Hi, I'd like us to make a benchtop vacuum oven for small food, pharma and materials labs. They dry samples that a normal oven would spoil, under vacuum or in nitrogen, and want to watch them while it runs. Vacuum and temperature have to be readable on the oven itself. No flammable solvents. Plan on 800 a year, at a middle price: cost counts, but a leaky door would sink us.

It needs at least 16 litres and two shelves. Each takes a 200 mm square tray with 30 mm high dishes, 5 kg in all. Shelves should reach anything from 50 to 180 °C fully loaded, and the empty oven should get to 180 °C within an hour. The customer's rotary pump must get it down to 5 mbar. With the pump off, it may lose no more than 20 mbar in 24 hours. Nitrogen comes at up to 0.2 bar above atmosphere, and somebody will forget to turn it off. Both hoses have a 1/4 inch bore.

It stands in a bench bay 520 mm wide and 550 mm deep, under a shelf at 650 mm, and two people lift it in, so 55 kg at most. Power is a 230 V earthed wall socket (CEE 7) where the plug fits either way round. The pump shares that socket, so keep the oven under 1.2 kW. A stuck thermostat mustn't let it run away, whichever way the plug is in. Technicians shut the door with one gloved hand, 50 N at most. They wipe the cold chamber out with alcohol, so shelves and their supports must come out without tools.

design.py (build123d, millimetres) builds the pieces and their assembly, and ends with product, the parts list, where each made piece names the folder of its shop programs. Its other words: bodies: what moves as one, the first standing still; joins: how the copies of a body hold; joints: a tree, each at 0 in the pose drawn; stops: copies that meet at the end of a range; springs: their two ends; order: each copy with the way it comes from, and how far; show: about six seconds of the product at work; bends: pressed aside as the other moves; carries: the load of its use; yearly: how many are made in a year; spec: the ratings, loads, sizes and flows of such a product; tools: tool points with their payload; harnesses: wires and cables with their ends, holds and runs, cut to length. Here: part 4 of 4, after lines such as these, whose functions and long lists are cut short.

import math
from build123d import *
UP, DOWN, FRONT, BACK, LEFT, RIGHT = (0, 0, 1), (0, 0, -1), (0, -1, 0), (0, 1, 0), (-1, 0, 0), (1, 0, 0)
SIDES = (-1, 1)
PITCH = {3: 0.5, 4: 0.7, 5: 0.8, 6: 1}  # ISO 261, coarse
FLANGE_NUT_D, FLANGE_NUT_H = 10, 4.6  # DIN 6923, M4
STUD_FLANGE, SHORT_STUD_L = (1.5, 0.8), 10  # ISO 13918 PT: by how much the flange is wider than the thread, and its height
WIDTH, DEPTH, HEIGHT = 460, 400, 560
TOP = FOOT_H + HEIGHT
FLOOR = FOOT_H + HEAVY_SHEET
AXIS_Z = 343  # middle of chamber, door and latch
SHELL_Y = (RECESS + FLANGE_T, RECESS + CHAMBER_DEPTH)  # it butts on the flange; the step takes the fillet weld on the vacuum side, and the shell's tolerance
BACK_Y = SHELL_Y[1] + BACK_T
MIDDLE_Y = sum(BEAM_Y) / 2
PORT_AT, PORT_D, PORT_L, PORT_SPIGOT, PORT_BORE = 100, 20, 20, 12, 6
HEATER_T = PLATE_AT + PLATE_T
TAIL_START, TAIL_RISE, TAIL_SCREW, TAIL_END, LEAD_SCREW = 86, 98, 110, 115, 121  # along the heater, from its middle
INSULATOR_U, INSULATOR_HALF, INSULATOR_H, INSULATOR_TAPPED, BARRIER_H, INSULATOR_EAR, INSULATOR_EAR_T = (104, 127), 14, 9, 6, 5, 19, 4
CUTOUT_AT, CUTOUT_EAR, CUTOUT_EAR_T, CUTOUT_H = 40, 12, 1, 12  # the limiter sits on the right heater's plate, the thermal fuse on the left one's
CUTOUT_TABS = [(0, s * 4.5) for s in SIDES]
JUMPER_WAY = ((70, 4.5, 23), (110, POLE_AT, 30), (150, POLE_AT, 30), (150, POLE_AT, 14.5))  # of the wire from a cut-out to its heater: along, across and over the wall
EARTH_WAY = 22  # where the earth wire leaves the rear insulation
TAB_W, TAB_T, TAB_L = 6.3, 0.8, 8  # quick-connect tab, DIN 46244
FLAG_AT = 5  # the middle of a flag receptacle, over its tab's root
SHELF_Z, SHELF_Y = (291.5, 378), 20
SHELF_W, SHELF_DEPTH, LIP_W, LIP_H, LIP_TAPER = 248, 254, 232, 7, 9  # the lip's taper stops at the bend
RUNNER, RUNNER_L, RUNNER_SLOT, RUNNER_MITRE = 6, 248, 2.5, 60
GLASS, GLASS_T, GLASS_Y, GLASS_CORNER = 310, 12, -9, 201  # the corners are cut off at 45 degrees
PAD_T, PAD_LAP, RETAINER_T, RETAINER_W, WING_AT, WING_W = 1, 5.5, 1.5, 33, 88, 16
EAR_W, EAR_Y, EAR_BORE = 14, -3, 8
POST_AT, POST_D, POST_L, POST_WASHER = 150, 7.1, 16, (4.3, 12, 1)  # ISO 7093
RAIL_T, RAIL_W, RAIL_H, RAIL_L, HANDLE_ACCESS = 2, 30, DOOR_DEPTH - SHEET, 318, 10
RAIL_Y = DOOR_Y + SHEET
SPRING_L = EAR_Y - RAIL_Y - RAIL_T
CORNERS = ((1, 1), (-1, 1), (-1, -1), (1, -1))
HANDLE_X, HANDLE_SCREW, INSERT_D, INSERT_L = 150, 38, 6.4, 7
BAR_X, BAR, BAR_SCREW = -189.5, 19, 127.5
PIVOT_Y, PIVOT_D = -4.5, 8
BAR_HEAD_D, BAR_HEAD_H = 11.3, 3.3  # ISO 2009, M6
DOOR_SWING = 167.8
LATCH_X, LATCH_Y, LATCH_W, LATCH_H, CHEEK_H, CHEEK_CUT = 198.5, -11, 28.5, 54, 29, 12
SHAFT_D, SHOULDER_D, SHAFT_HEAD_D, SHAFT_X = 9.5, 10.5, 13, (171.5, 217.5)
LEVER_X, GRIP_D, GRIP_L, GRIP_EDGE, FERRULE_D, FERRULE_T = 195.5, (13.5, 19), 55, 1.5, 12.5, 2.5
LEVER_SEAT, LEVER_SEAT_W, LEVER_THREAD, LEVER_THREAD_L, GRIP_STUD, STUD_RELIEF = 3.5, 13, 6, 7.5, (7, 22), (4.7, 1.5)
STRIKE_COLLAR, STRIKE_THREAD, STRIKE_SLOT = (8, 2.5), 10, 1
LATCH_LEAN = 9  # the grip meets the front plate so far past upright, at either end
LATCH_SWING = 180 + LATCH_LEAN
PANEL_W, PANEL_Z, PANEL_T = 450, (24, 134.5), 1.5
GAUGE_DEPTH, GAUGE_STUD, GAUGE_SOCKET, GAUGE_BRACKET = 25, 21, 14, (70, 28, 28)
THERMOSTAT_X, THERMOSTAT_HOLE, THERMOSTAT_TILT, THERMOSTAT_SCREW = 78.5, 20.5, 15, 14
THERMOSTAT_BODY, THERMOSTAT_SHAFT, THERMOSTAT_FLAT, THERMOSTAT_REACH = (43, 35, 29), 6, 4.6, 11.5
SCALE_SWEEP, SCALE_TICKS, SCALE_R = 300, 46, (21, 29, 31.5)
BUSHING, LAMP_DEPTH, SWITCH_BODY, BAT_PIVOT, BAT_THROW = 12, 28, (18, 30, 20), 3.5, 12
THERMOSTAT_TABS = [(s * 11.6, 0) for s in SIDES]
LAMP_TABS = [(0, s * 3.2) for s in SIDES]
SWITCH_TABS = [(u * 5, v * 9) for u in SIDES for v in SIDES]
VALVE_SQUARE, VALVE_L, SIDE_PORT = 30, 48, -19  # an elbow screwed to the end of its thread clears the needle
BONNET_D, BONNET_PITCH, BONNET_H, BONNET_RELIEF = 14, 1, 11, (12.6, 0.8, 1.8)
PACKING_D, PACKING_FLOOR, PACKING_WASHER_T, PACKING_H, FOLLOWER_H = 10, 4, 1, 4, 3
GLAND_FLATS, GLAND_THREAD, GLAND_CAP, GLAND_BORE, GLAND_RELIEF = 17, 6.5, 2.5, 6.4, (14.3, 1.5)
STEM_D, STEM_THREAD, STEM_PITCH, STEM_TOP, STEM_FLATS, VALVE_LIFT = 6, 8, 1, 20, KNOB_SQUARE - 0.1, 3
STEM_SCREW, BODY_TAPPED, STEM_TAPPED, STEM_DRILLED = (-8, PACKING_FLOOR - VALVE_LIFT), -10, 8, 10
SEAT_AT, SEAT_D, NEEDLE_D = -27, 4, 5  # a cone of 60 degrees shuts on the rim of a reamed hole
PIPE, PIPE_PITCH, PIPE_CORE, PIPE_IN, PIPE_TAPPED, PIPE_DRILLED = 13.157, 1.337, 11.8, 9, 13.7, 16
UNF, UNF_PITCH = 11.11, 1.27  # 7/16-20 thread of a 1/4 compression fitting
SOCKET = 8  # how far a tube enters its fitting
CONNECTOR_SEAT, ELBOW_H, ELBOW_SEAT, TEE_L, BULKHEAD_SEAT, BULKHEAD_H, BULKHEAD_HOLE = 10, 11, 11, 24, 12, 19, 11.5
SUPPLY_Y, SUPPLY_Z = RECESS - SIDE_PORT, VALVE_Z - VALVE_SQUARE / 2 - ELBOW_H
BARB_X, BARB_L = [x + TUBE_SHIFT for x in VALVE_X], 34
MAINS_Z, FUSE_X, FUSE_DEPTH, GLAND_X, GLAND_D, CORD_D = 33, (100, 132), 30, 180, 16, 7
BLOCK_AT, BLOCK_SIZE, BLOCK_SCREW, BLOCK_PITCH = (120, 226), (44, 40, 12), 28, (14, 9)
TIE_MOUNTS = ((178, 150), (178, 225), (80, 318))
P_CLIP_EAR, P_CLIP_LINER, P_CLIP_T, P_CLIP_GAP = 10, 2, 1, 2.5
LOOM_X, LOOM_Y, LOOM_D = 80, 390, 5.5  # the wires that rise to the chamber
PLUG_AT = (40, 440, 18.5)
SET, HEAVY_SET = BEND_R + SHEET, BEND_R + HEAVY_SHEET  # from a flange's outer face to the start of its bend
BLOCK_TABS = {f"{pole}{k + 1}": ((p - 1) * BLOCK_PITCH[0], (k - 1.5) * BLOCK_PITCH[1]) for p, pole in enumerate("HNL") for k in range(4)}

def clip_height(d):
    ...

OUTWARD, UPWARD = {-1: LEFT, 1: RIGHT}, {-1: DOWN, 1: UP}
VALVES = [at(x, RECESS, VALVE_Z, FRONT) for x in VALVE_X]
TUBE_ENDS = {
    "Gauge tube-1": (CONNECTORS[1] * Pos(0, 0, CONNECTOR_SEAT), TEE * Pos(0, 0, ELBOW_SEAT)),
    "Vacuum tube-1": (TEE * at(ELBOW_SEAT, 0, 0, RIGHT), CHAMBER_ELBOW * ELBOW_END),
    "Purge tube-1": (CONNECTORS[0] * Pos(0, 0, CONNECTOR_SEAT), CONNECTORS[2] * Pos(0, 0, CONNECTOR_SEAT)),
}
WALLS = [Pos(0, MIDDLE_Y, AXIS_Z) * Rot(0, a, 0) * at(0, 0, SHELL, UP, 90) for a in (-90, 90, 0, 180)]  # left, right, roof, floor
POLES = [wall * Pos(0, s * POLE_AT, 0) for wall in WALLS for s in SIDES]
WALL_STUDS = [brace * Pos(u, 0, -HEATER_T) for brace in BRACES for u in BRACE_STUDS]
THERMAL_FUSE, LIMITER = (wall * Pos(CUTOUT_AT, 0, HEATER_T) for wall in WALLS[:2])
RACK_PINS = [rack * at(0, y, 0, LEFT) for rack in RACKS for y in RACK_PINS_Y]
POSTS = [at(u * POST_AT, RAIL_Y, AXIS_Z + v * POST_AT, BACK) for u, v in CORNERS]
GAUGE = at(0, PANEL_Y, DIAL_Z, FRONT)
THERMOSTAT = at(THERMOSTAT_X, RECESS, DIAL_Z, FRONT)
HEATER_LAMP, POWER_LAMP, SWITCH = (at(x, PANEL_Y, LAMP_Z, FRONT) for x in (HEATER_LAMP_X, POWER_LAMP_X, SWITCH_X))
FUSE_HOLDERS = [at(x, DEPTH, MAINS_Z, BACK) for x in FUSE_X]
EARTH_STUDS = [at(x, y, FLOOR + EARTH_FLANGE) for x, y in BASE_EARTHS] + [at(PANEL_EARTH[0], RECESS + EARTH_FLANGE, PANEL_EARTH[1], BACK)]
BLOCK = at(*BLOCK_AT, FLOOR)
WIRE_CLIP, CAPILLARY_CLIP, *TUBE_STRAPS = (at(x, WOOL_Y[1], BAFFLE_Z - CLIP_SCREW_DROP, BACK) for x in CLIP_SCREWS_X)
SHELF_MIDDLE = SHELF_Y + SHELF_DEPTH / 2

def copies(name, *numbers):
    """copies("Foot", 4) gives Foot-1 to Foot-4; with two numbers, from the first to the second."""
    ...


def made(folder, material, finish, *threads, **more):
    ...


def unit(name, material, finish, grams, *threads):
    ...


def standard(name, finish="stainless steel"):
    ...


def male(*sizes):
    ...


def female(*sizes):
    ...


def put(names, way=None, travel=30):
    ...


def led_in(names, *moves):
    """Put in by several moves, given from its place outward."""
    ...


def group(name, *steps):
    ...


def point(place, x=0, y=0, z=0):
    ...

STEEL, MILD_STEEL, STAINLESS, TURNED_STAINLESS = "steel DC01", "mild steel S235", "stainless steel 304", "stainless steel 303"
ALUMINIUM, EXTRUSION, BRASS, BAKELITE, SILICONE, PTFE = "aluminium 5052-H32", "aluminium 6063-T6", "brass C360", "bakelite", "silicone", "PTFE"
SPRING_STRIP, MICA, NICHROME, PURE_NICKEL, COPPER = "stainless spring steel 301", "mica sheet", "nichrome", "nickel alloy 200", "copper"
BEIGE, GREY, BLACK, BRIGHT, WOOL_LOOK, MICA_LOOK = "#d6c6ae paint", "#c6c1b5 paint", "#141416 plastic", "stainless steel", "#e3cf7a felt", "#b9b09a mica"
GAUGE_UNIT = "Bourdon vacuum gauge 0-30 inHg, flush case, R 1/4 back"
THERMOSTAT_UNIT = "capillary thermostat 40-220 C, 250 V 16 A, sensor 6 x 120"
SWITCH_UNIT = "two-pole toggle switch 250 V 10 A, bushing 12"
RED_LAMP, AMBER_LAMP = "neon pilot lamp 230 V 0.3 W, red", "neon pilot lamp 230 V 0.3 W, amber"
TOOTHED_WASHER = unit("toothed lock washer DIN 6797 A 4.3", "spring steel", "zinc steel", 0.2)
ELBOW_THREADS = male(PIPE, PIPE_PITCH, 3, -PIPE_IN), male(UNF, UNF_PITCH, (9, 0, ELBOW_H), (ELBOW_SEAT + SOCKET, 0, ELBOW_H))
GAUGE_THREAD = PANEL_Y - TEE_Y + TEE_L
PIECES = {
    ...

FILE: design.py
    "Handle insert": unit("blind moulding insert M4 x 7, knurled, DIN 16903", "brass", "brass", 1.3, female(4, PITCH[4], 0, INSERT_L - 1)),
    "Handle screw": standard("ISO7045 M4x6"),

    "Hinge bar": made("hinge_bar", MILD_STEEL, BEIGE),
    "Bar screw": unit("slotted countersunk screw ISO 2009 M6 x 25", "steel", "zinc steel", 6, male(6, PITCH[6], -BAR_HEAD_H, -25)),
    "Thrust washer": unit("shim washer DIN 988 8 x 14 x 1.5, brass", "brass", "nickel", 1.3),
    "Pivot shim": unit("shim washer DIN 988 8 x 14 x 1, brass", "brass", "nickel", 0.9),
    "Hinge link": made("hinge_link", STAINLESS, BRIGHT),
    "Pivot bush": made("pivot_bush", BRASS, "nickel"),
    "Pivot screw": standard("ISO7045 M4x16"),
    "Link washer": standard("ISO7089 M4"),
    "Link screw": standard("ISO7045 M4x12"),

    "Latch bracket": made("latch_bracket", STAINLESS, BRIGHT),
    "Latch screw": standard("ISO7045 M4x8"),
    "Latch shaft": made("latch_shaft", STAINLESS, BRIGHT, female(LEVER_THREAD, PITCH[LEVER_THREAD], (0, -LEVER_SEAT, 0), (0, SHAFT_D / 2, 0))),
    "Latch cam": made("latch_cam", STAINLESS, BRIGHT),
    "Shaft pin": unit("slotted spring pin ISO 8752 2 x 8, A2", STAINLESS, BRIGHT, 0.1),
    "Shaft shim": unit("shim washer 9.7 x 13 x 0.5, A2", STAINLESS, BRIGHT, 0.2),
    "Wave washer": unit("wave spring washer 9.7 x 13 x 0.2, free height 1.5, stainless", SPRING_STRIP, BRIGHT, 0.1),
    "Latch stud": made("latch_stud", TURNED_STAINLESS, BRIGHT, male(LEVER_THREAD, PITCH[LEVER_THREAD], -STUD_RELIEF[1], -LEVER_THREAD_L)),
    "Latch grip": made("latch_grip", BAKELITE, BLACK),
    "Strike plate": made("strike_plate", STAINLESS, BRIGHT),
    "Strike pin": made("strike_pin", TURNED_STAINLESS, BRIGHT, male(4, PITCH[4], -1.2, -STRIKE_THREAD)),
    "Strike screw": standard("ISO7045 M4x10"),

    "Control panel": made("control_panel", STEEL, GREY),
    "Panel trim": made("panel_trim", EXTRUSION, "aluminium"),
    "Panel stud": unit("weld stud ISO 13918 PT M4 x 10, steel", MILD_STEEL, "steel", 1, male(4, PITCH[4], STUD_FLANGE[1], SHORT_STUD_L)),
    "Panel nut": unit("serrated flange nut DIN 6923 M4", "steel", "zinc steel", 1.3, female(4, PITCH[4], 0, FLANGE_NUT_H)),
    "Gauge case": unit(GAUGE_UNIT, "steel", "black paint", 130, male(PIPE, PIPE_PITCH, GAUGE_THREAD + 3, GAUGE_THREAD - PIPE_IN),
                       *[male(4, PITCH[4], (0, s * GAUGE_STUD, -GAUGE_DEPTH), (0, s * GAUGE_STUD, -GAUGE_DEPTH - 16)) for s in SIDES]),
    "Gauge dial": unit(GAUGE_UNIT, "aluminium", "white paint", 5),
    "Gauge pointer": unit(GAUGE_UNIT, "aluminium", "black paint", 0.3),
    "Gauge lens": unit(GAUGE_UNIT, "glass", "clear", 12),
    "Gauge bracket": made("gauge_bracket", STEEL, "zinc steel"),
    "Thumb nut": standard("DIN466 M4", "zinc steel"),
    "Thermostat body": unit(THERMOSTAT_UNIT, "steel", "zinc steel", 60, *[female(4, PITCH[4], (s * THERMOSTAT_SCREW, 0, 0), (s * THERMOSTAT_SCREW, 0, -6)) for s in SIDES]),
    "Thermostat shaft": unit(THERMOSTAT_UNIT, "brass", "brass", 5),
    "Thermostat capillary": {**unit(THERMOSTAT_UNIT, "copper", "copper", 11), "flexible": True},
    "Thermostat knob": made("thermostat_knob", BAKELITE, BLACK),
    "Knob bush": made("knob_bush", BRASS, "brass"),
    "Set screw": standard("ISO4026 M3x6", "blackened steel"),
    "Thermostat screw": standard("ISO7045 M4x6", "blackened steel"),
    "Heater lamp": unit(RED_LAMP, "brass", "chrome", 10, male(BUSHING, 1, 0, -14)),
    "Heater lens": unit(RED_LAMP, "PC", "#5a1420 plastic", 1),
    "Power lamp": unit(AMBER_LAMP, "brass", "chrome", 10, male(BUSHING, 1, 0, -14)),
    "Power lens": unit(AMBER_LAMP, "PC", "#d2a63c plastic", 1),
    "Switch body": unit(SWITCH_UNIT, "bakelite", "nickel", 24, male(BUSHING, 0.75, -PANEL_T, 4.2)),
    "Switch bat": unit(SWITCH_UNIT, "brass", "chrome", 3),
    "Switch ring": unit("knurled ring nut M12 x 0.75", "brass", "nickel", 1, female(BUSHING, 0.75, 0, 2)),

    "Valve body": made("valve_body", BRASS, "brass", male(BONNET_D, BONNET_PITCH, BONNET_RELIEF[2], BONNET_H), female(STEM_THREAD, STEM_PITCH, PACKING_FLOOR, BODY_TAPPED),
                       female(PIPE, PIPE_PITCH, -VALVE_L, PIPE_TAPPED - VALVE_L),
                       female(PIPE, PIPE_PITCH, (0, -VALVE_SQUARE / 2, SIDE_PORT), (0, PIPE_TAPPED - VALVE_SQUARE / 2, SIDE_PORT))),
    "Valve stem": made("valve_stem", TURNED_STAINLESS, BRIGHT, male(STEM_THREAD, STEM_PITCH, *STEM_SCREW), female(3, PITCH[3], STEM_TOP, STEM_TOP - STEM_TAPPED)),
    "Packing washer": made("packing_washer", BRASS, "brass"),
    "Valve packing": made("valve_packing", PTFE, "white plastic"),
    "Packing follower": made("packing_follower", BRASS, "brass"),
    "Valve nut": unit("panel nut M14 x 1, 17 across flats", "brass", "nickel", 3, female(BONNET_D, BONNET_PITCH, 0, 3)),
    "Gland nut": made("gland_nut", BRASS, "brass", female(BONNET_D, BONNET_PITCH, -GLAND_THREAD, 0)),
    "Purge knob": made("valve_knob", BAKELITE, "#47203a plastic"),
    "Vacuum knob": made("valve_knob", BAKELITE, BLACK),
    "Knob insert": made("knob_insert", BRASS, "brass"),
    "Knob screw": standard("ISO7045 M3x8"),
    "Male elbow": unit("compression male elbow, 1/4 tube x R 1/4", "brass", "brass", 38, *ELBOW_THREADS),
    "Chamber elbow": unit("stainless compression male elbow, 1/4 tube x R 1/4", "stainless steel 316", BRIGHT, 36, *ELBOW_THREADS),
    "Male connector": unit("compression male connector, 1/4 tube x R 1/4", "stainless steel 316", BRIGHT, 26, male(PIPE, PIPE_PITCH, 3, -PIPE_IN), male(UNF, UNF_PITCH, 8, CONNECTOR_SEAT + SOCKET)),
    "Gauge tee": unit("stainless compression female run tee, 1/4 tube x Rp 1/4", "stainless steel 316", BRIGHT, 49, female(PIPE, PIPE_PITCH, -TEE_L, PIPE_TAPPED - TEE_L),
                      male(UNF, UNF_PITCH, 9, ELBOW_SEAT + SOCKET), male(UNF, UNF_PITCH, (9, 0, 0), (ELBOW_SEAT + SOCKET, 0, 0))),
    "Bulkhead": unit("compression bulkhead female connector, 1/4 tube x Rp 1/4", "brass", "brass", 38, female(PIPE, PIPE_PITCH, -BULKHEAD_H, PIPE_TAPPED - BULKHEAD_H), male(UNF, UNF_PITCH, 0, BULKHEAD_SEAT + SOCKET)),
    "Bulkhead nut": unit("bulkhead lock nut 7/16-20", "brass", "brass", 4, female(UNF, UNF_PITCH, 0, 4)),
    "Hose barb": made("hose_barb", BRASS, "nickel", male(PIPE, PIPE_PITCH, 1, -PIPE_IN)),
    "Supply tube": made("supply_tube", COPPER, "copper"),
    "Brass tube nut": unit("brass compression nut 7/16-20 with brass ferrule, for 1/4 tube", "brass", "brass", 11, female(UNF, UNF_PITCH, 0, SOCKET)),
    "Gauge tube": made("gauge_tube", STAINLESS, BRIGHT),
    "Vacuum tube": made("vacuum_tube", STAINLESS, BRIGHT),
    "Purge tube": made("purge_tube", STAINLESS, BRIGHT),
    "Tube nut": unit("compression nut 7/16-20 with ferrule, for 1/4 tube", "stainless steel 316", BRIGHT, 10, female(UNF, UNF_PITCH, 0, SOCKET)),

    "Fuse holder": unit("panel fuse holder 5 x 20 with fuse T 6.3 A 250 V", "bakelite", BLACK, 8, male(BUSHING, 1, 0, -10)),
    "Bushing nut": unit("panel nut M12 x 1, 15 across flats", "brass", "nickel", 2, female(BUSHING, 1, 0, 3)),
    "Cord gland": unit("strain-relief cable gland M16 x 1.5 for a cord of 7", "PA6", BLACK, 7, male(GLAND_D, 1.5, 0, -8)),
    "Cord gland nut": unit("gland lock nut M16 x 1.5", "PA6", BLACK, 1, female(GLAND_D, 1.5, 0, 4)),
    "Mains plug": unit("moulded earthed mains plug CEE 7/7, 250 V 16 A", "PVC", BLACK, 50),
    "Terminal block": unit("steatite terminal block, 3 poles of 4 tabs 6.3, 250 V 16 A", "ceramic", "#e8e4da ceramic", 65),
    "Block screw": standard("ISO7045 M4x12", "zinc steel"),
    "Block nut": standard("ISO4032 M4", "zinc steel"),
    "Tie mount": unit("self-adhesive cable tie mount 19 x 19", "PA6", "white plastic", 1),
    "Wire clip": unit("stainless P-clip 5.5 with silicone liner", STAINLESS, BRIGHT, 3),
    "Capillary clip": unit("stainless P-clip 1.5 with silicone liner", STAINLESS, BRIGHT, 2),
    "Tube strap": unit("stainless one-hole strap for 1/4 tube", STAINLESS, BRIGHT, 2),
    "Clip screw": standard("TAPPING 4.2x9.5", "zinc steel"),
    "Earth stud": unit("flanged earthing weld stud M4 x 10, steel", MILD_STEEL, "steel", 1.5, male(4, PITCH[4], 0.5, SHORT_STUD_L)),
    "Earth lock washer": TOOTHED_WASHER,
    "Chamber lock washer": unit("toothed lock washer DIN 6797 A 5.3, A2", STAINLESS, BRIGHT, 0.3),
    "Earth nut": standard("ISO4032 M4", "zinc steel"),
}

RIB_HALVES = (2, 2, 1, 1, 1, 2, 2, 1)  # the chamber half that each rib stands on
POST_RAILS = ["Door rail-1" if u > 0 else "Hinge rail-1" for u, _ in CORNERS]
ELEMENTS = copies("Heater element", 2) + copies("Low power heater element", 2)  # left, right, roof, floor
HINGE_RAIL_NUTS, DOOR_RAIL_NUTS = copies("Rail nut", 5), copies("Rail nut", 6, 9)

# The threads of door, hinge, latch, valve knobs and chamber lugs are set with locking compound for 230 C, which isn't listed as a join
JOINS = [
    # Spot welds of chassis and wrapper; the backing strips and the ends of the beams' webs are stitch welded
    ["Heat baffle-1", "Base pan-1", "weld"],
    *[["Wrapper top-1", name, "weld"] for name in ("Wrapper left-1", "Wrapper right-1")],
    *[[name, other, "weld"] for name in copies("Baffle beam", 2) for other in ("Heat baffle-1", "Base pan-1")],
    *[[name, "Front plate-1", "weld"] for name in ("Base pan-1", "Heat baffle-1", "Hinge backing-1", "Latch backing-1")],
    # Projection welds
    *[[name, "Hinge rail-1", "weld"] for name in HINGE_RAIL_NUTS],
    *[[name, "Door rail-1", "weld"] for name in DOOR_RAIL_NUTS],
    # Self-clinching parts
    *[[name, f"Baffle beam-{k // 2 + 1}", "press"] for k, name in enumerate(copies("Beam nut", 4))],
    *[[name, "Base pan-1", "press"] for name in copies("Foot nut", 4)],
    *[[name, rail, "press"] for name, rail in zip(copies("Spring post", 4), POST_RAILS)],
    *[[name, f"Pressure plate-{k // 2 % 4 + 1}", "press"] for k, name in enumerate(copies("Plate stud", 12))],
    # TIG and stud welds; the butt seams between the chamber's halves are dressed flush
    ["Chamber half-1", "Chamber half-2", "weld"],
    *[[name, half, "weld"] for name in ("Chamber back-1", "Chamber flange-1", "Thermometer clip-1") for half in copies("Chamber half", 2)],
    *[[name, other, "weld"] for name, k in zip(copies("Chamber rib", 8), RIB_HALVES) for other in (f"Chamber half-{k}", "Chamber flange-1")],
    *[[leg, rib, "weld"] for leg, rib in zip(copies("Chamber leg", 2), copies("Chamber rib", 7, 8))],
    *[[f"{name}-{k}", "Chamber half-1" if place.position.X > 0 else "Chamber half-2", "weld"] for name, places in (("Weld stud", WALL_STUDS), ("Rack pin", RACK_PINS)) for k, place in enumerate(places, 1)],
    *[[name, "Chamber back-1", "weld"] for name in copies("Port stub", 2) + ["Weld stud-25"]],
    *[[name, "Base pan-1", "weld"] for name in copies("Earth stud", 3)],
    *[[name, "Control panel-1", "weld"] for name in copies("Panel stud", 4) + ["Earth stud-4"]],
    ["Bulb sleeve-1", "Heater brace-3", "weld"],
    *[[name, f"Shelf rack-{k // 4 + 1}", "weld"] for k, name in enumerate(copies("Shelf runner", 8))],  # stitched on the side away from the slot
    ["Latch cam-1", "Latch shaft-1", "weld"],
    # The mica's silicone binder, good for 500 C, bonds the whole track to both sheets; the tails are parallel-gap welded to its pads, from one side
    *[[element, f"{name}-{k}", "glue"] for k, element in enumerate(ELEMENTS, 1) for name in ("Base mica", "Cover mica")],
    *[[name, ELEMENTS[k // 2], "weld"] for k, name in enumerate(copies("Terminal tab", 8))],
    # What is pushed or laid in
    ["Door gasket-1", "Chamber flange-1", "press"],
    ["Shaft pin-1", "Latch shaft-1", "press"],
    ["Thermometer case-1", "Thermometer clip-1", "clamp"],
    ["Thermostat bulb-1", "Bulb sleeve-1", "rests"],
    *[["Flat batt-1", rib, "rests"] for rib in copies("Chamber rib", 5, 6)],
    *[[name, "Heat baffle-1", "rests"] for name in ["Flat batt-2"] + copies("Side batt", 2) + copies("Back batt", 2)],
    # Silicone adhesive beds the retainers on the glass, in a jig with the posts' spacing, and holds the outer pane; acrylic adhesive holds the trims
    *[[pad, other, "glue"] for k, pad in enumerate(copies("Glass pad", 12)) for other in ("Door glass-1", f"Glass retainer-{k // 3 + 1}")],
    ["Outer pane-1", "Door pan-1", "glue"],
    *[[name, "Control panel-1", "glue"] for name in copies("Panel trim", 2)],
    # Inserts
    *[["Door handle-1", name, "overmould"] for name in copies("Handle insert", 2)],
    ["Latch grip-1", "Latch stud-1", "overmould"],
    ["Thermostat knob-1", "Knob bush-1", "overmould"],
    ["Purge knob-1", "Knob insert-1", "overmould"],
    ["Vacuum knob-1", "Knob insert-2", "overmould"],
    # Each nut swages its ferrule onto the tube
    *[[f"{kind}-{2 * k + end}", name, "crimp"] for kind, tubes in (("Brass tube nut", copies("Supply tube", 2)), ("Tube nut", TUBE_ENDS)) for k, name in enumerate(tubes) for end in (1, 2)],
]

VALVE_TURN = 360 * VALVE_LIFT / STEM_PITCH
GLASS_FLOAT = [round(RAIL_Y + RAIL_T - GLASS_Y + PAD_T + RETAINER_T, 2), round(RAIL_Y + POST_L - EAR_Y - RETAINER_T, 2)]
SHELF_TRAVEL = (SHELF_DEPTH + RUNNER_L) / 2 - HEAVY_SET  # until its edges leave the runners
OPENED = {"latch": LATCH_SWING, "door": 110}

JOINTS = [
    # Shut, the friction of the cam's dwell keeps the lever; elsewhere the wave washer's 60 N mm do, against 6 of its weight
    {"name": "latch", "type": "hinge", "on": "cabinet", "moves": "latch", "at": [LEVER_X, LATCH_Y, AXIS_Z], "axis": LEFT, "range": [-LATCH_LEAN, LATCH_SWING], "holds_by": ["Wave washer-1", "Latch bracket-1"]},
    {"name": "door", "type": "hinge", "on": "cabinet", "moves": "door", "at": [BAR_X, PIVOT_Y, AXIS_Z], "axis": DOWN, "range": [0, DOOR_SWING], "after": {"latch": LATCH_SWING}, "holds_by": ["Latch cam-1", "Strike pin-1"]},
    {"name": "glass", "type": "slide", "on": "door", "moves": "glass", "at": [0, GLASS_Y, AXIS_Z], "axis": BACK, "range": GLASS_FLOAT},
    *[{"name": name, "type": "screw", "on": "cabinet", "moves": name, "at": point(place), "axis": FRONT, "pitch": STEM_PITCH, "range": [0, VALVE_TURN],
       "holds_by": [f"Valve packing-{k}", f"Valve stem-{k}"]} for k, name, place in zip((1, 2), ("purge valve", "vacuum valve"), VALVES)],
    {"name": "thermostat", "type": "hinge", "on": "cabinet", "moves": "thermostat", "at": point(THERMOSTAT), "axis": BACK, "range": [-SCALE_SWEEP / 2, SCALE_SWEEP / 2], "holds_by": ["Thermostat body-1", "Thermostat shaft-1"]},
    {"name": "power switch", "type": "hinge", "on": "cabinet", "moves": "power switch", "at": point(SWITCH, z=BAT_PIVOT), "axis": LEFT, "range": [0, 2 * BAT_THROW], "holds_by": ["Switch body-1", "Switch bat-1"]},
    {"name": "gauge", "type": "hinge", "on": "cabinet", "moves": "gauge", "at": point(GAUGE), "axis": BACK, "range": [0, 270], "holds_by": "load"},
    *[{"name": name, "type": "slide", "on": "cabinet", "moves": name, "at": [0, SHELF_MIDDLE, z], "axis": FRONT, "range": [0, SHELF_TRAVEL], "comes_out": True, "after": OPENED} for name, z in zip(("lower shelf", "upper shelf"), SHELF_Z)],
]

STOPS = [
    *[{"joint": "latch", "at": angle, "between": ["Latch grip-1", "Front plate-1"]} for angle in (-LATCH_LEAN, LATCH_SWING)],
    {"joint": "door", "at": DOOR_SWING, "between": ["Door pan-1", "Wrapper left-1"]},
    {"joint": "glass", "at": GLASS_FLOAT[0], "between": ["Glass retainer-1", "Door rail-1"]},
    {"joint": "glass", "at": GLASS_FLOAT[1], "between": ["Glass retainer-1", "Post washer-1"]},
    *[{"joint": name, "at": turn, "between": [f"Valve stem-{k}", f"{other}-{k}"]} for k, name in ((1, "purge valve"), (2, "vacuum valve")) for turn, other in ((0, "Valve body"), (VALVE_TURN, "Packing washer"))],
    *[{"joint": name, "at": 0, "between": [f"Shelf-{k}", "Shelf rack-1"]} for k, name in ((1, "lower shelf"), (2, "upper shelf"))],
]

FROM_BEHIND, BY_HAND_HOLE = ((0, 0, 60), (0, 280, 0)), ((0, 0, 50), (60, 0, 0))
OUT_OF_SOCKET, OVER_REAR_WALL = (SOCKET + 1, 0, 0), (0, 0, 28)
HEATER_WAYS = list(enumerate((LEFT, RIGHT, UP, DOWN), 1))


def share(name, k, count=2):
    """The k-th set of so many copies."""
    return copies(name, count * (k - 1) + 1, count * k)


ORDER = [
    # Chassis
    put("Base pan-1"), put(copies("Foot nut", 4), UP), put(copies("Earth stud", 3), UP),
    *[group(f"beam {k}", put(f"Baffle beam-{k}"), put(copies("Beam nut", 2 * k - 1, 2 * k), DOWN)) for k in (1, 2)],
    group("baffle", put("Heat baffle-1"), put("@beam 1", DOWN), put("@beam 2", DOWN)), put("@baffle", UP),
    group("front", put("Front plate-1"), put(["Hinge backing-1", "Latch backing-1"], BACK)), put("@front", FRONT, 40),
    put(copies("Foot", 4), DOWN), put(copies("Foot screw", 4), DOWN),
    put(copies("Fuse holder", 2) + ["Cord gland-1"], BACK, 50),
    led_in(copies("Bushing nut", 3, 4) + ["Cord gland nut-1"], (0, -45, 0), (0, 0, 45), (0, 80, 0)),
    led_in(["Terminal block-1"] + copies("Tie mount", 3), *FROM_BEHIND), put(copies("Block screw", 2), DOWN), led_in(copies("Block nut", 2), *FROM_BEHIND),
    # Heaters: laminated, laid under their plates, and flash tested. A tail is screwed down before it is welded
    *[group(f"plate {k}", put(f"Pressure plate-{k}"), put(share("Plate stud", k) + share("Plate stud", k + 4) * (k < 3), [-v for v in way]),
            put(f"Terminal insulator-{k}", way), put(share("Plate washer", k), way), put(share("Plate nut", k), way)) for k, way in HEATER_WAYS],
    *[group(f"heater {k}", put(f"Base mica-{k}"), put(ELEMENTS[k - 1], way), put(f"Cover mica-{k}", way), put(f"@plate {k}", way), put(share("Terminal tab", k), way),
            *[put(share(name, k), way) for name in ("Terminal washer", "Terminal screw")]) for k, way in HEATER_WAYS],
    # Chamber
    group("bulb brace", put("Heater brace-3"), put("Bulb sleeve-1", DOWN)),
    *[group(f"half {k}", put(f"Chamber half-{k}"), put(share("Rack pin", k), way)) for k, way in ((1, LEFT), (2, RIGHT))],
    group("chamber",
          put("@half 1"), put("@half 2", LEFT), put("Chamber flange-1", FRONT), put("Chamber back-1", BACK),
          put(copies("Port stub", 2), BACK), put(copies("Chamber rib", 2), LEFT), put(copies("Chamber rib", 3, 4), RIGHT),
          put(copies("Chamber rib", 5, 6), UP), put(copies("Chamber rib", 7, 8), DOWN), put(copies("Chamber leg", 2), DOWN),
          put("Thermometer clip-1", FRONT, 70),
          *[put(share("Weld stud", k, 6), way) for k, way in HEATER_WAYS], put("Weld stud-25", BACK),
          put(["Chamber elbow-1", "Male connector-3"], BACK),
          *[put(f"@heater {k}", way, 90) for k, way in HEATER_WAYS], put("@bulb brace", RIGHT),
          *[put([name for name in share("Heater brace", k) if name != "Heater brace-3"], way, 90) for k, way in HEATER_WAYS],
          *[put(share(name, k, 6), way, 90) for name in ("Brace washer", "Stud nut") for k, way in HEATER_WAYS],
          put("Thermal fuse-1", LEFT), put("Limit thermostat-1", RIGHT), *[put(share(name, k + 4), way) for name in ("Plate washer", "Plate nut") for k, way in HEATER_WAYS[:2]],
          # The leads go on here, on the bench, and their screws are torqued while a driver reaches all four walls
          *[put(share(name, k + 4), way) for name in ("Terminal washer", "Terminal screw") for k, way in HEATER_WAYS],
          put("Chamber lock washer-1", BACK), put("Stud nut-25", BACK)),
    put("@chamber", BACK, 400), *[led_in(share("Flange spacer", k), (0, 0, s * 30), (0, 400, 0)) for k, s in enumerate(SIDES, 1)],
    put(copies("Flange sleeve", 4), FRONT), put(copies("Flange screw", 4), FRONT),
    put(copies("Leg washer", 4), UP, 20), put(copies("Leg bolt", 4), UP, 20), put("Flat batt-2", BACK, 380),
    # The leads' tail is clipped to the deck, pushed onto the terminal block and earthed, from behind
    put("Wire clip-1", BACK), put("Clip screw-1", BACK), led_in("Earth lock washer-2", *FROM_BEHIND), led_in("Earth nut-2", *FROM_BEHIND),
    # Control panel
    *[group(f"valve {k}", put(f"Valve body-{k}"), put(f"Valve stem-{k}", FRONT, 50), *[put(f"{name}-{k}", FRONT) for name in ("Packing washer", "Valve packing", "Packing follower")],
            put(f"Male elbow-{k}", DOWN), put(f"Male connector-{k}", BACK)) for k in (1, 2)],
    *[group(f"supply line {k}", put(f"Supply tube-{k}"), put(f"Brass tube nut-{2 * k - 1}", LEFT), put(f"Brass tube nut-{2 * k}", BACK)) for k in (1, 2)],
    group("gauge line", put("Gauge tube-1"), put(copies("Tube nut", 2), FRONT)),
    group("dial knob", put("Knob bush-1"), put("Thermostat knob-1", FRONT)),
    *[group(f"valve knob {k}", put(f"Knob insert-{k}"), put(name, FRONT)) for k, name in ((1, "Purge knob-1"), (2, "Vacuum knob-1"))],
    group("panel",
          put("Control panel-1"), put(copies("Panel stud", 4) + ["Earth stud-4"], BACK), put(copies("Panel trim", 2), FRONT),
          put(["Gauge case-1", "Gauge dial-1", "Gauge pointer-1", "Gauge lens-1"], FRONT, 60), put("Gauge bracket-1", BACK, 50), put(copies("Thumb nut", 2), BACK),
          put("Gauge tee-1", BACK),  # screwed on alone, against a spanner on the gauge's square
          put("@valve 1", BACK, 40), put("@valve 2", BACK, 40), put(copies("Valve nut", 2), FRONT), put(copies("Gland nut", 2), FRONT),
          put("@valve knob 1", FRONT), put("@valve knob 2", FRONT), put(copies("Knob screw", 2), FRONT),
          put(["Thermostat body-1", "Thermostat shaft-1"], BACK), put(copies("Thermostat screw", 2), FRONT), put("@dial knob", FRONT), put("Set screw-1", DOWN, 12),
          put(["Heater lamp-1", "Heater lens-1"], FRONT, 50), put(["Power lamp-1", "Power lens-1"], FRONT, 50), put(copies("Bushing nut", 2), BACK, 50),
          put(["Switch body-1", "Switch bat-1"], BACK), put("Switch ring-1", FRONT), put("Earth lock washer-4", BACK), put("Earth nut-4", BACK)),
    put("@panel", FRONT, 120),
    *[led_in(share("Panel nut", k), (0, 80, 0), (s * 40, 0, 0)) for k, s in enumerate(SIDES, 1)],
    led_in("Earth lock washer-3", *BY_HAND_HOLE), led_in("Earth nut-3", *BY_HAND_HOLE),
    # The tubes follow one by one, and their nuts are tightened through the hatch; a bulkhead is pushed onto its tube from outside
    *[led_in(f"@supply line {k}", OUT_OF_SOCKET, OVER_REAR_WALL, (0, 400, 0)) for k in (1, 2)],
    led_in(copies("Bulkhead nut", 2), OVER_REAR_WALL, (0, 30, 0)), put(copies("Bulkhead", 2), BACK, 50), put("@gauge line", BACK, 380),
    # Chamber lines, insulation and covers
    group("vacuum line", put("Vacuum tube-1"), put(copies("Tube nut", 3, 4), LEFT)), led_in("@vacuum line", OUT_OF_SOCKET, (0, 380, 0)),
    group("purge line", put("Purge tube-1"), put(copies("Tube nut", 5, 6), FRONT)),
    put("Flat batt-1", BACK, 380),
    # Bulb and capillary come on the thermostat, and are led back under the deck as the panel goes in; here they have steps of their own
    put("Capillary clip-1", BACK), put("Thermostat bulb-1", BACK, 220), {**put("Thermostat capillary-1"), "in_place": "threaded"}, put("Clip screw-2", BACK),
    put("@purge line", BACK, 380), put(copies("Tube strap", 2), BACK), put(copies("Clip screw", 3, 4), BACK), put(copies("Hose barb", 2), BACK),
    put("Mains plug-1", BACK), led_in("Earth lock washer-1", *FROM_BEHIND), led_in("Earth nut-1", *FROM_BEHIND),
    *[led_in(name, (0, 16, 0), (-s * 240, 0, 0)) for s, name in zip(SIDES, copies("Side batt", 2))],

    put("Back batt-1", RIGHT, 240), put("Back batt-2", LEFT, 240), put(copies("Batt hoop", 2), UP, 450), put(copies("Hoop screw", 4), UP, 450),
    group("wrapper", put("Wrapper top-1"), put(["Wrapper left-1", "Wrapper right-1"], BACK, 420)),
    put("@wrapper", UP, 580), put("Back panel-1", BACK, 40),
    put(copies("Bond washer", 2), LEFT), put(copies("Wrapper screw", 8), LEFT), put(copies("Bond washer", 3, 4), RIGHT), put(copies("Wrapper screw", 9, 16), RIGHT),
    put("Hatch cover-1", DOWN), put("Bond washer-5", DOWN), put(copies("Hatch screw", 6), DOWN),
    # Inside the chamber
    put("Door gasket-1", FRONT),
    *[step for k, s in ((1, -1), (2, 1)) for step in (
        group(f"rack {k}", put(f"Shelf rack-{k}"), put(share("Shelf runner", k, 4), OUTWARD[s])),
        *[led_in(names, (s * 15, 0, 0), (0, -300, 0)) for names in (f"@rack {k}", share("Rack nut", k))])],
    put(copies("Shelf", 2), FRONT, 300),
    put(["Thermometer case-1", "Thermometer dial-1", "Thermometer pointer-1", "Thermometer lens-1"], FRONT, 170),
    # Door, hinge and latch
    group("handle", put(copies("Handle insert", 2)), put("Door handle-1", FRONT)),
    group("right rail", put("Door rail-1"), put(DOOR_RAIL_NUTS, LEFT), put(["Spring post-1", "Spring post-4"], FRONT)),
    group("left rail", put("Hinge rail-1"), put(HINGE_RAIL_NUTS, BACK), put(copies("Spring post", 2, 3), FRONT)),
    group("pane", put("Door glass-1"), *[put(names, (u, 0, v), 60) for k, (u, v) in enumerate(CORNERS, 1) for names in (copies("Glass pad", 3 * k - 2, 3 * k), f"Glass retainer-{k}")]),
    group("door",
          put("Door pan-1"), put("Outer pane-1", FRONT), put("@right rail", BACK), put("@left rail", BACK), put("Rail screw-1", LEFT), put(copies("Rail screw", 2, 3), RIGHT),
          put("@handle", FRONT), put(copies("Handle screw", 2), BACK),
          put("Strike plate-1", RIGHT), put(["Strike pin-1", "Strike screw-1"], RIGHT),
          put(copies("Hinge link", 2), BACK),
          put(copies("Link washer", 2), DOWN), put(copies("Link screw", 2), DOWN), put(copies("Link washer", 3, 4), UP), put(copies("Link screw", 3, 4), UP),
          put(copies("Glass spring", 4), BACK), put("@pane", BACK), put(copies("Post washer", 4), BACK), put(copies("Post screw", 4), BACK)),
    put("Hinge bar-1", FRONT), put(copies("Bar screw", 2), FRONT), put("@door", FRONT, 60), put(["Thrust washer-1", "Pivot shim-1"], FRONT),
    put("Pivot bush-1", DOWN, 12), put("Pivot screw-1", DOWN, 20), put("Pivot bush-2", UP, 12), put("Pivot screw-2", UP, 20),
    group("cam shaft", put("Latch shaft-1"), put("Latch cam-1", RIGHT, 50)),
    group("sprung shaft", put("@cam shaft"), put("Shaft shim-1", RIGHT, 50), put("Wave washer-1", RIGHT, 50)),
    group("lever", put("Latch stud-1"), put("Latch grip-1", DOWN, 40)),
    group("latch", put("Latch bracket-1"), put("Shaft shim-2", FRONT), put("@sprung shaft", LEFT, 40), led_in("Shaft pin-1", (0, 6, 0), (0, 0, 40))),  # the shaft is turned half round to drive the pin in
    led_in("@latch", (5, 0, 0), (0, -60, 0)), put(copies("Latch screw", 3), FRONT, 40), put("@lever", DOWN, 20),
]


def spades(on, place, pins, out, size=TAB_W, row=RIGHT, kind="spade"):
    """The ends of the wires on a unit's tabs; pins are the tabs' tips in its own coordinates."""
    spots = {str(pin): point(place, *tip) for pin, tip in (pins.items() if isinstance(pins, dict) else enumerate(pins, 1))}
    return {"on": on, "by": f"{kind} {size}", "at": [round(sum(v) / len(spots), 2) for v in zip(*spots.values())], "out": out, "row": row, "pins": spots}


def tips(centres, z):
    return [(u, v, z) for u, v in centres]


def block_end(names):
    return spades("Terminal block-1", BLOCK, {name: (*BLOCK_TABS[name], BLOCK_SIZE[2] + TAB_L) for name in names}, UP)


def cutout_end(on, place):
    """Flag receptacles lead the wires back over the heater's screws, so they are pushed onto the upright tabs once those are tight."""
    flags = spades(on, place, tips(CUTOUT_TABS, CUTOUT_H + FLAG_AT), BACK, f"{TAB_W} uninsulated nickel-plated steel", kind="flag")
    return {**flags, "after": "Terminal screw-16"}


def earth_end(k, out, stud=UP):
    return {"on": f"Earth stud-{k}", "by": "ring M4", "at": point(EARTH_STUDS[k - 1]), "out": out, "row": stud}


def tie(k):
    return {"tie": f"Tie mount-{k}", "at": [*TIE_MOUNTS[k - 1], FLOOR + 8.5], "along": BACK}


# Supply: 230 V, 4.35 A from a wall socket, by the cord, both fuses and the two-pole switch, to poles L and N of the terminal block.
# Heating: L, thermostat, pole H, limit thermostat, the right, roof, floor and left heaters in series (53 ohms), thermal fuse, N.
# The plug fits either way round, so each end of the string has a cut-out, which sits on the heater next to it: whichever pole is live,
# the current of an earth fault passes that cut-out and the heater that it feels.
# Lamps: amber from L to N, red from H to N, 1 mA each.
# Earth: the cord's own stud on the base pan; the bonds to chamber and control panel each leave from a stud of their own.
# Each lead that enters the insulation is nickel-plated copper in mica and glass braid (UL 5107), with nickel rings or nickel-plated steel flag receptacles.
AMPS = 4.35
LIVE, NEUTRAL, EARTH = (f"1 mm2 {colour} PTFE" for colour in ("brown", "blue", "green-yellow"))
HOT_LIVE, HOT_NEUTRAL, HOT_EARTH = (f"1 mm2 {colour} nickel mica glass 450 C" for colour in ("brown", "blue", "green-yellow"))
DRESSED = {"dressed": True, "cover": "white sleeve"}  # glass braid
HEATER_FORKS = {name: point(wall, BACK_Y + 25 - MIDDLE_Y, 0, HEATER_T + INSULATOR_H + 3) for name, wall in zip(("left", "right", "roof", "floor"), WALLS)}
HEATER_TABS = ("H4", "N4")  # the block's rear row
IN_CABINET = {"after": "Wire clip-1"}


def hot_run(start, length, end, *spots):
    """Sleeved wires, bent by hand at each (x, z) behind the rear insulation, and into their hole in it."""
    return {"via": [start, length, *[[x, LOOM_Y, z] for x, z in spots], end], **DRESSED}


def jumper(wall, start, length, end):
    """From a cut-out back over its heater's terminals, and round into the nearer one."""
    return {"via": [start, length, *[point(wall, *spot) for spot in JUMPER_WAY], end], "dressed": True}


CHAMBER_LEADS = {
    "name": "Chamber leads",
    "after": "Plate nut-12",
    "ends": {
        "block": {**block_end(HEATER_TABS), **IN_CABINET},
        "bond": {**earth_end(2, FRONT), **IN_CABINET},
        "limiter": cutout_end("Limit thermostat-1", LIMITER),
        "cutoff": cutout_end("Thermal fuse-1", THERMAL_FUSE),
        **{f"heater{k + 1}": {"on": f"Terminal insulator-{k // 2 + 1}", "by": "ring M4 uninsulated nickel", "at": point(pole, LEAD_SCREW, 0, HEATER_T + INSULATOR_H), "out": BACK, "row": HEATER_WAYS[k // 2][1]}
           for k, pole in enumerate(POLES)},
        "chamber": {"on": "Weld stud-25", "by": "ring M5 uninsulated nickel", "at": [0, BACK_Y + STUD_FLANGE[1], AXIS_Z], "out": RIGHT, "row": BACK},
    },
    "holds": {
        "tail": {"at": [LOOM_X, 285, 30], "along": BACK},
        "tie3": {**tie(3), **IN_CABINET},
        "clip": {"by": "Wire clip-1", "at": point(WIRE_CLIP, P_CLIP_EAR, 0, clip_height(LOOM_D)), "along": UP, **IN_CABINET},
        "high": {"at": [LOOM_X, LOOM_Y, AXIS_Z - 25], "along": UP},
        **{name: {"at": spot, "along": FRONT} for name, spot in HEATER_FORKS.items()},
    },
    "runs": [
        ["block", 80, "tail", 37, "tie3", 146, "clip"],
        ["tail", 70, "bond"],
        {"via": ["clip", 191, "high"], **DRESSED},
        *[hot_run("high", length, end, HEATER_FORKS[end][::2]) for length, end in ((286, "left"), (129, "right"), (247, "roof"))],
        hot_run("high", 236, "floor", (0, AXIS_Z - PORT_AT / 2), HEATER_FORKS["floor"][::2]),  # over the vacuum line, which goes in later
        *[[fork, 46, f"heater{pole}"] for fork, poles in zip(HEATER_FORKS, ((1,), (3,), (5, 6), (7, 8))) for pole in poles],
        ["right", 134, "limiter"],
        ["left", 134, "cutoff"],
        jumper(WALLS[1], "limiter", 134, "heater4"),
        jumper(WALLS[0], "cutoff", 134, "heater2"),
        hot_run("high", 147, "chamber", (EARTH_WAY, AXIS_Z)),
    ],
    "wires": [
        ["PE", "bond.1", "chamber.1", HOT_EARTH],
        ["Heat", "block.H4", "limiter.1", HOT_LIVE, AMPS],
        ["Heat limited", "limiter.2", "heater4.1", HOT_LIVE, AMPS],
        ["Right to roof", "heater3.1", "heater5.1", HOT_LIVE, AMPS],
        ["Roof to floor", "heater6.1", "heater8.1", HOT_LIVE, AMPS],
        ["Floor to left", "heater7.1", "heater1.1", HOT_LIVE, AMPS],
        ["N cut off", "heater2.1", "cutoff.2", HOT_NEUTRAL, AMPS],
        ["N switched", "cutoff.1", "block.N4", HOT_NEUTRAL, AMPS],
    ],
}

PANEL_BOND = {
    "name": "Panel bond",
    "after": "Switch ring-1",
    "ends": {"panel": earth_end(4, RIGHT, BACK), "bond": {**earth_end(3, FRONT), "after": "Panel nut-4"}},
    "runs": [["panel", 180, [185, 60, 88], "bond"]],
    "wires": [["PE", "bond.1", "panel.1", EARTH]],
}

MAINS_HARNESS = {
    "name": "Mains and controls",
    "after": "Mains plug-1",
    "ends": {
        "plug": {"on": "Mains plug-1", "drawn": "Mains plug-1", "by": "mould", "at": PLUG_AT, "out": RIGHT},
        "cord": {"by": "strip", "at": [GLAND_X, DEPTH - 30, MAINS_Z], "along": FRONT},
        **{f"fuse{k}": spades(f"Fuse holder-{k}", place, tips(LAMP_TABS, -FUSE_DEPTH - TAB_L), FRONT, 4.8) for k, place in enumerate(FUSE_HOLDERS, 1)},
        "switch": spades("Switch body-1", SWITCH, tips(SWITCH_TABS, -PANEL_T - SWITCH_BODY[2] - TAB_L), BACK),
        "amber": spades("Power lamp-1", POWER_LAMP, tips(LAMP_TABS, -LAMP_DEPTH - TAB_L), BACK, 4.8),
        "red": spades("Heater lamp-1", HEATER_LAMP, tips(LAMP_TABS, -LAMP_DEPTH - TAB_L), BACK, 4.8),
        "thermostat": spades("Thermostat body-1", THERMOSTAT * Rot(0, 0, THERMOSTAT_TILT), tips(THERMOSTAT_TABS, -THERMOSTAT_BODY[2] - TAB_L), BACK),
        "block": block_end([name for name in BLOCK_TABS if name not in HEATER_TABS]),
        "earth": earth_end(1, LEFT),
    },
    "holds": {
        "gland": {"by": "Cord gland-1", "at": [GLAND_X, DEPTH + 7, MAINS_Z], "along": FRONT},
        "tie1": tie(1),
        "tie2": tie(2),
        "controls": {"at": [170, 108, 42], "along": BACK},
        "middle": {"at": [178, 190, 23], "along": BACK},
        "rear": {"at": [150, 292, 40], "along": BACK},
    },
    "runs": [
        ["plug", 220, [120, 478, 6], [GLAND_X - 10, 465, 20], "gland", 37.3, "cord"],  # the cord is drawn short of its 2 m
        {"via": ["cord", 90, "rear"], "cover": "sleeve"},
        *[[end, length, "controls"] for end, length in (("switch", 75), ("amber", 60), ("red", 70), ("thermostat", 120))],
        ["controls", 55, "tie1", 41, "middle", 36, "tie2", 80, "rear"],
        ["middle", 85, "block"],
        *[["rear", length, end] for end, length in (("fuse1", 85), ("fuse2", 65), ("earth", 110))],
    ],
    "cables": [{"kind": "3x1.0 rubber mains cable", "d": CORD_D, "from": "plug", "to": "cord",
                "cores": [["L", "L", "L", "brown", AMPS], ["N", "N", "N", "blue", AMPS], ["PE", "PE", "PE", "green-yellow", 0]]}],
    "wires": [
        ["L", "cord.L", "fuse1.1", "1 mm2 brown", AMPS],
        ["N", "cord.N", "fuse2.1", "1 mm2 blue", AMPS],
        ["PE", "cord.PE", "earth.1", "1 mm2 green-yellow"],
        ["L fused", "fuse1.2", "switch.1", LIVE, AMPS],
        ["N fused", "fuse2.2", "switch.3", NEUTRAL, AMPS],
        ["L switched", "switch.2", "block.L1", LIVE, AMPS],
        ["N switched", "switch.4", "block.N1", NEUTRAL, AMPS],
        ["L switched", "block.L2", "amber.1", LIVE, 0.001],
        ["N switched", "block.N2", "amber.2", NEUTRAL, 0.001],
        ["L switched", "block.L3", "thermostat.1", LIVE, AMPS],
        ["Heat", "thermostat.2", "block.H1", LIVE, AMPS],
        ["Heat", "block.H2", "red.1", LIVE, 0.001],
        ["N switched", "block.N3", "red.2", NEUTRAL, 0.001],
    ],
}

VESSEL = [*copies("Chamber half", 2), "Chamber back-1", "Chamber flange-1", *copies("Port stub", 2), "Door glass-1"]
FURNITURE = ["Door gasket-1", "Thermometer clip-1", "Thermometer case-1", "Thermometer lens-1", *copies("Shelf rack", 2), *copies("Shelf runner", 8), *copies("Shelf", 2), *copies("Rack pin", 4), *copies("Rack nut", 4)]
GAS_LINES = ["Gauge tee-1", "Gauge case-1", *TUBE_ENDS, "Chamber elbow-1", *copies("Male elbow", 2), *copies("Male connector", 3),
             *[c for name in ("Valve body", "Valve stem", "Packing washer", "Valve packing", "Bulkhead", "Hose barb") for c in copies(name, 2)]]
BARB_END = DEPTH + BULKHEAD_H + BARB_L

product = {
    "name": "Benchtop laboratory vacuum oven",
    "yearly": 800,
    "pieces": PIECES,
    "bodies": {
        "cabinet": ["Base pan-1"],
        "door": ["Door pan-1", "Outer pane-1", "Door rail-1", "Hinge rail-1", "Door handle-1", "Strike plate-1", "Strike pin-1", "Strike screw-1", *copies("Rail screw", 3), *copies("Rail nut", 9),
                 *[c for name in ("Handle insert", "Handle screw", "Hinge link") for c in copies(name, 2)],
                 *[c for name in ("Spring post", "Glass spring", "Post washer", "Post screw", "Link washer", "Link screw") for c in copies(name, 4)]],
        "glass": ["Door glass-1", *copies("Glass pad", 12), *copies("Glass retainer", 4)],
        "latch": ["Latch shaft-1", "Latch cam-1", "Shaft pin-1", *copies("Shaft shim", 2), "Wave washer-1", "Latch stud-1", "Latch grip-1"],
        "purge valve": ["Valve stem-1", "Purge knob-1", "Knob insert-1", "Knob screw-1"],
        "vacuum valve": ["Valve stem-2", "Vacuum knob-1", "Knob insert-2", "Knob screw-2"],
        "thermostat": ["Thermostat shaft-1", "Thermostat knob-1", "Knob bush-1", "Set screw-1"],
        "power switch": ["Switch bat-1"],
        "gauge": ["Gauge pointer-1"],
        "lower shelf": ["Shelf-1"],
        "upper shelf": ["Shelf-2"],
    },
    "joins": JOINS,
    "joints": JOINTS,
    "stops": STOPS,
    "bends": [["Door gasket-1", "Door glass-1"]],  # the glass folds the gasket's lip as the door shuts, and further under vacuum
    "springs": [{"copy": name, "from": ["door", point(post, z=RAIL_T)], "to": ["glass", point(post, z=RAIL_T + SPRING_L)]} for name, post in zip(copies("Glass spring", 4), POSTS)],
    "tools": [{"on": name, "at": [0, SHELF_MIDDLE, z], "payload_kg": 5} for name, z in zip(copies("Shelf", 2), SHELF_Z)],
    "carries": [{"on": [name], "newtons": 50} for name in copies("Shelf", 2)],
    "harnesses": [CHAMBER_LEADS, PANEL_BOND, MAINS_HARNESS],
    "order": ORDER,
    "show": [
        {"move": {"latch": LATCH_SWING}, "seconds": 0.6},
        {"move": {"door": OPENED["door"], "glass": GLASS_FLOAT[1]}, "seconds": 1},
        {"move": {"lower shelf": 130, "upper shelf": 70}, "seconds": 0.6},
        {"move": {"lower shelf": 0, "upper shelf": 0}, "seconds": 0.6},
        {"move": {"door": 0, "glass": 0}, "seconds": 1},
        {"move": {"latch": 0}, "seconds": 0.6},
        {"move": {"vacuum valve": VALVE_TURN, "gauge": 260}, "seconds": 1},
        {"move": {"power switch": 2 * BAT_THROW, "thermostat": 70, "vacuum valve": 0}, "seconds": 0.8},
        {"light": True, "seconds": 0.5},
        {"move": {"power switch": 0, "purge valve": VALVE_TURN, "gauge": 0}, "seconds": 1},
    ],
    "spec": {
        "size": [WIDTH + 8, None, TOP],  # over the wrapper's screws
        "grams": 47000,
        "volts": 230,
        "watts": 1000,
        "hot": {name: 400 for name in ELEMENTS},
        "range_c": [40, 200],
        "bake_c": 200,
        "mbar": 1,
        "vacuum": VESSEL,
        "wetted": VESSEL + FURNITURE + GAS_LINES,
        "meets": ["air", "N2", "water vapour"],
        "mates": [[name, "hose barb 1/4", [x, BARB_END, SUPPLY_Z], BACK] for name, x in zip(copies("Hose barb", 2), BARB_X)]
        + [[name, "Rp1/4"] for name in copies("Port stub", 2) + copies("Valve body", 2)],
        "flows": [{"of": gas, "bar": bar, "in": [x, BARB_END - 2, SUPPLY_Z], "out": [0, SHELL_Y[1] + 2, AXIS_Z + s * PORT_AT], "open": {valve: VALVE_TURN}, "shut": {valve: 0}, "bore": SEAT_D}
                  for gas, bar, x, s, valve in zip(("nitrogen", "air"), (0.2, 1), BARB_X, (1, -1), ("purge valve", "vacuum valve"))],
        "loads": [{"joint": "latch", "newtons": 50}, {"in": "Chamber half-1", "bar": 1}],
    },
}
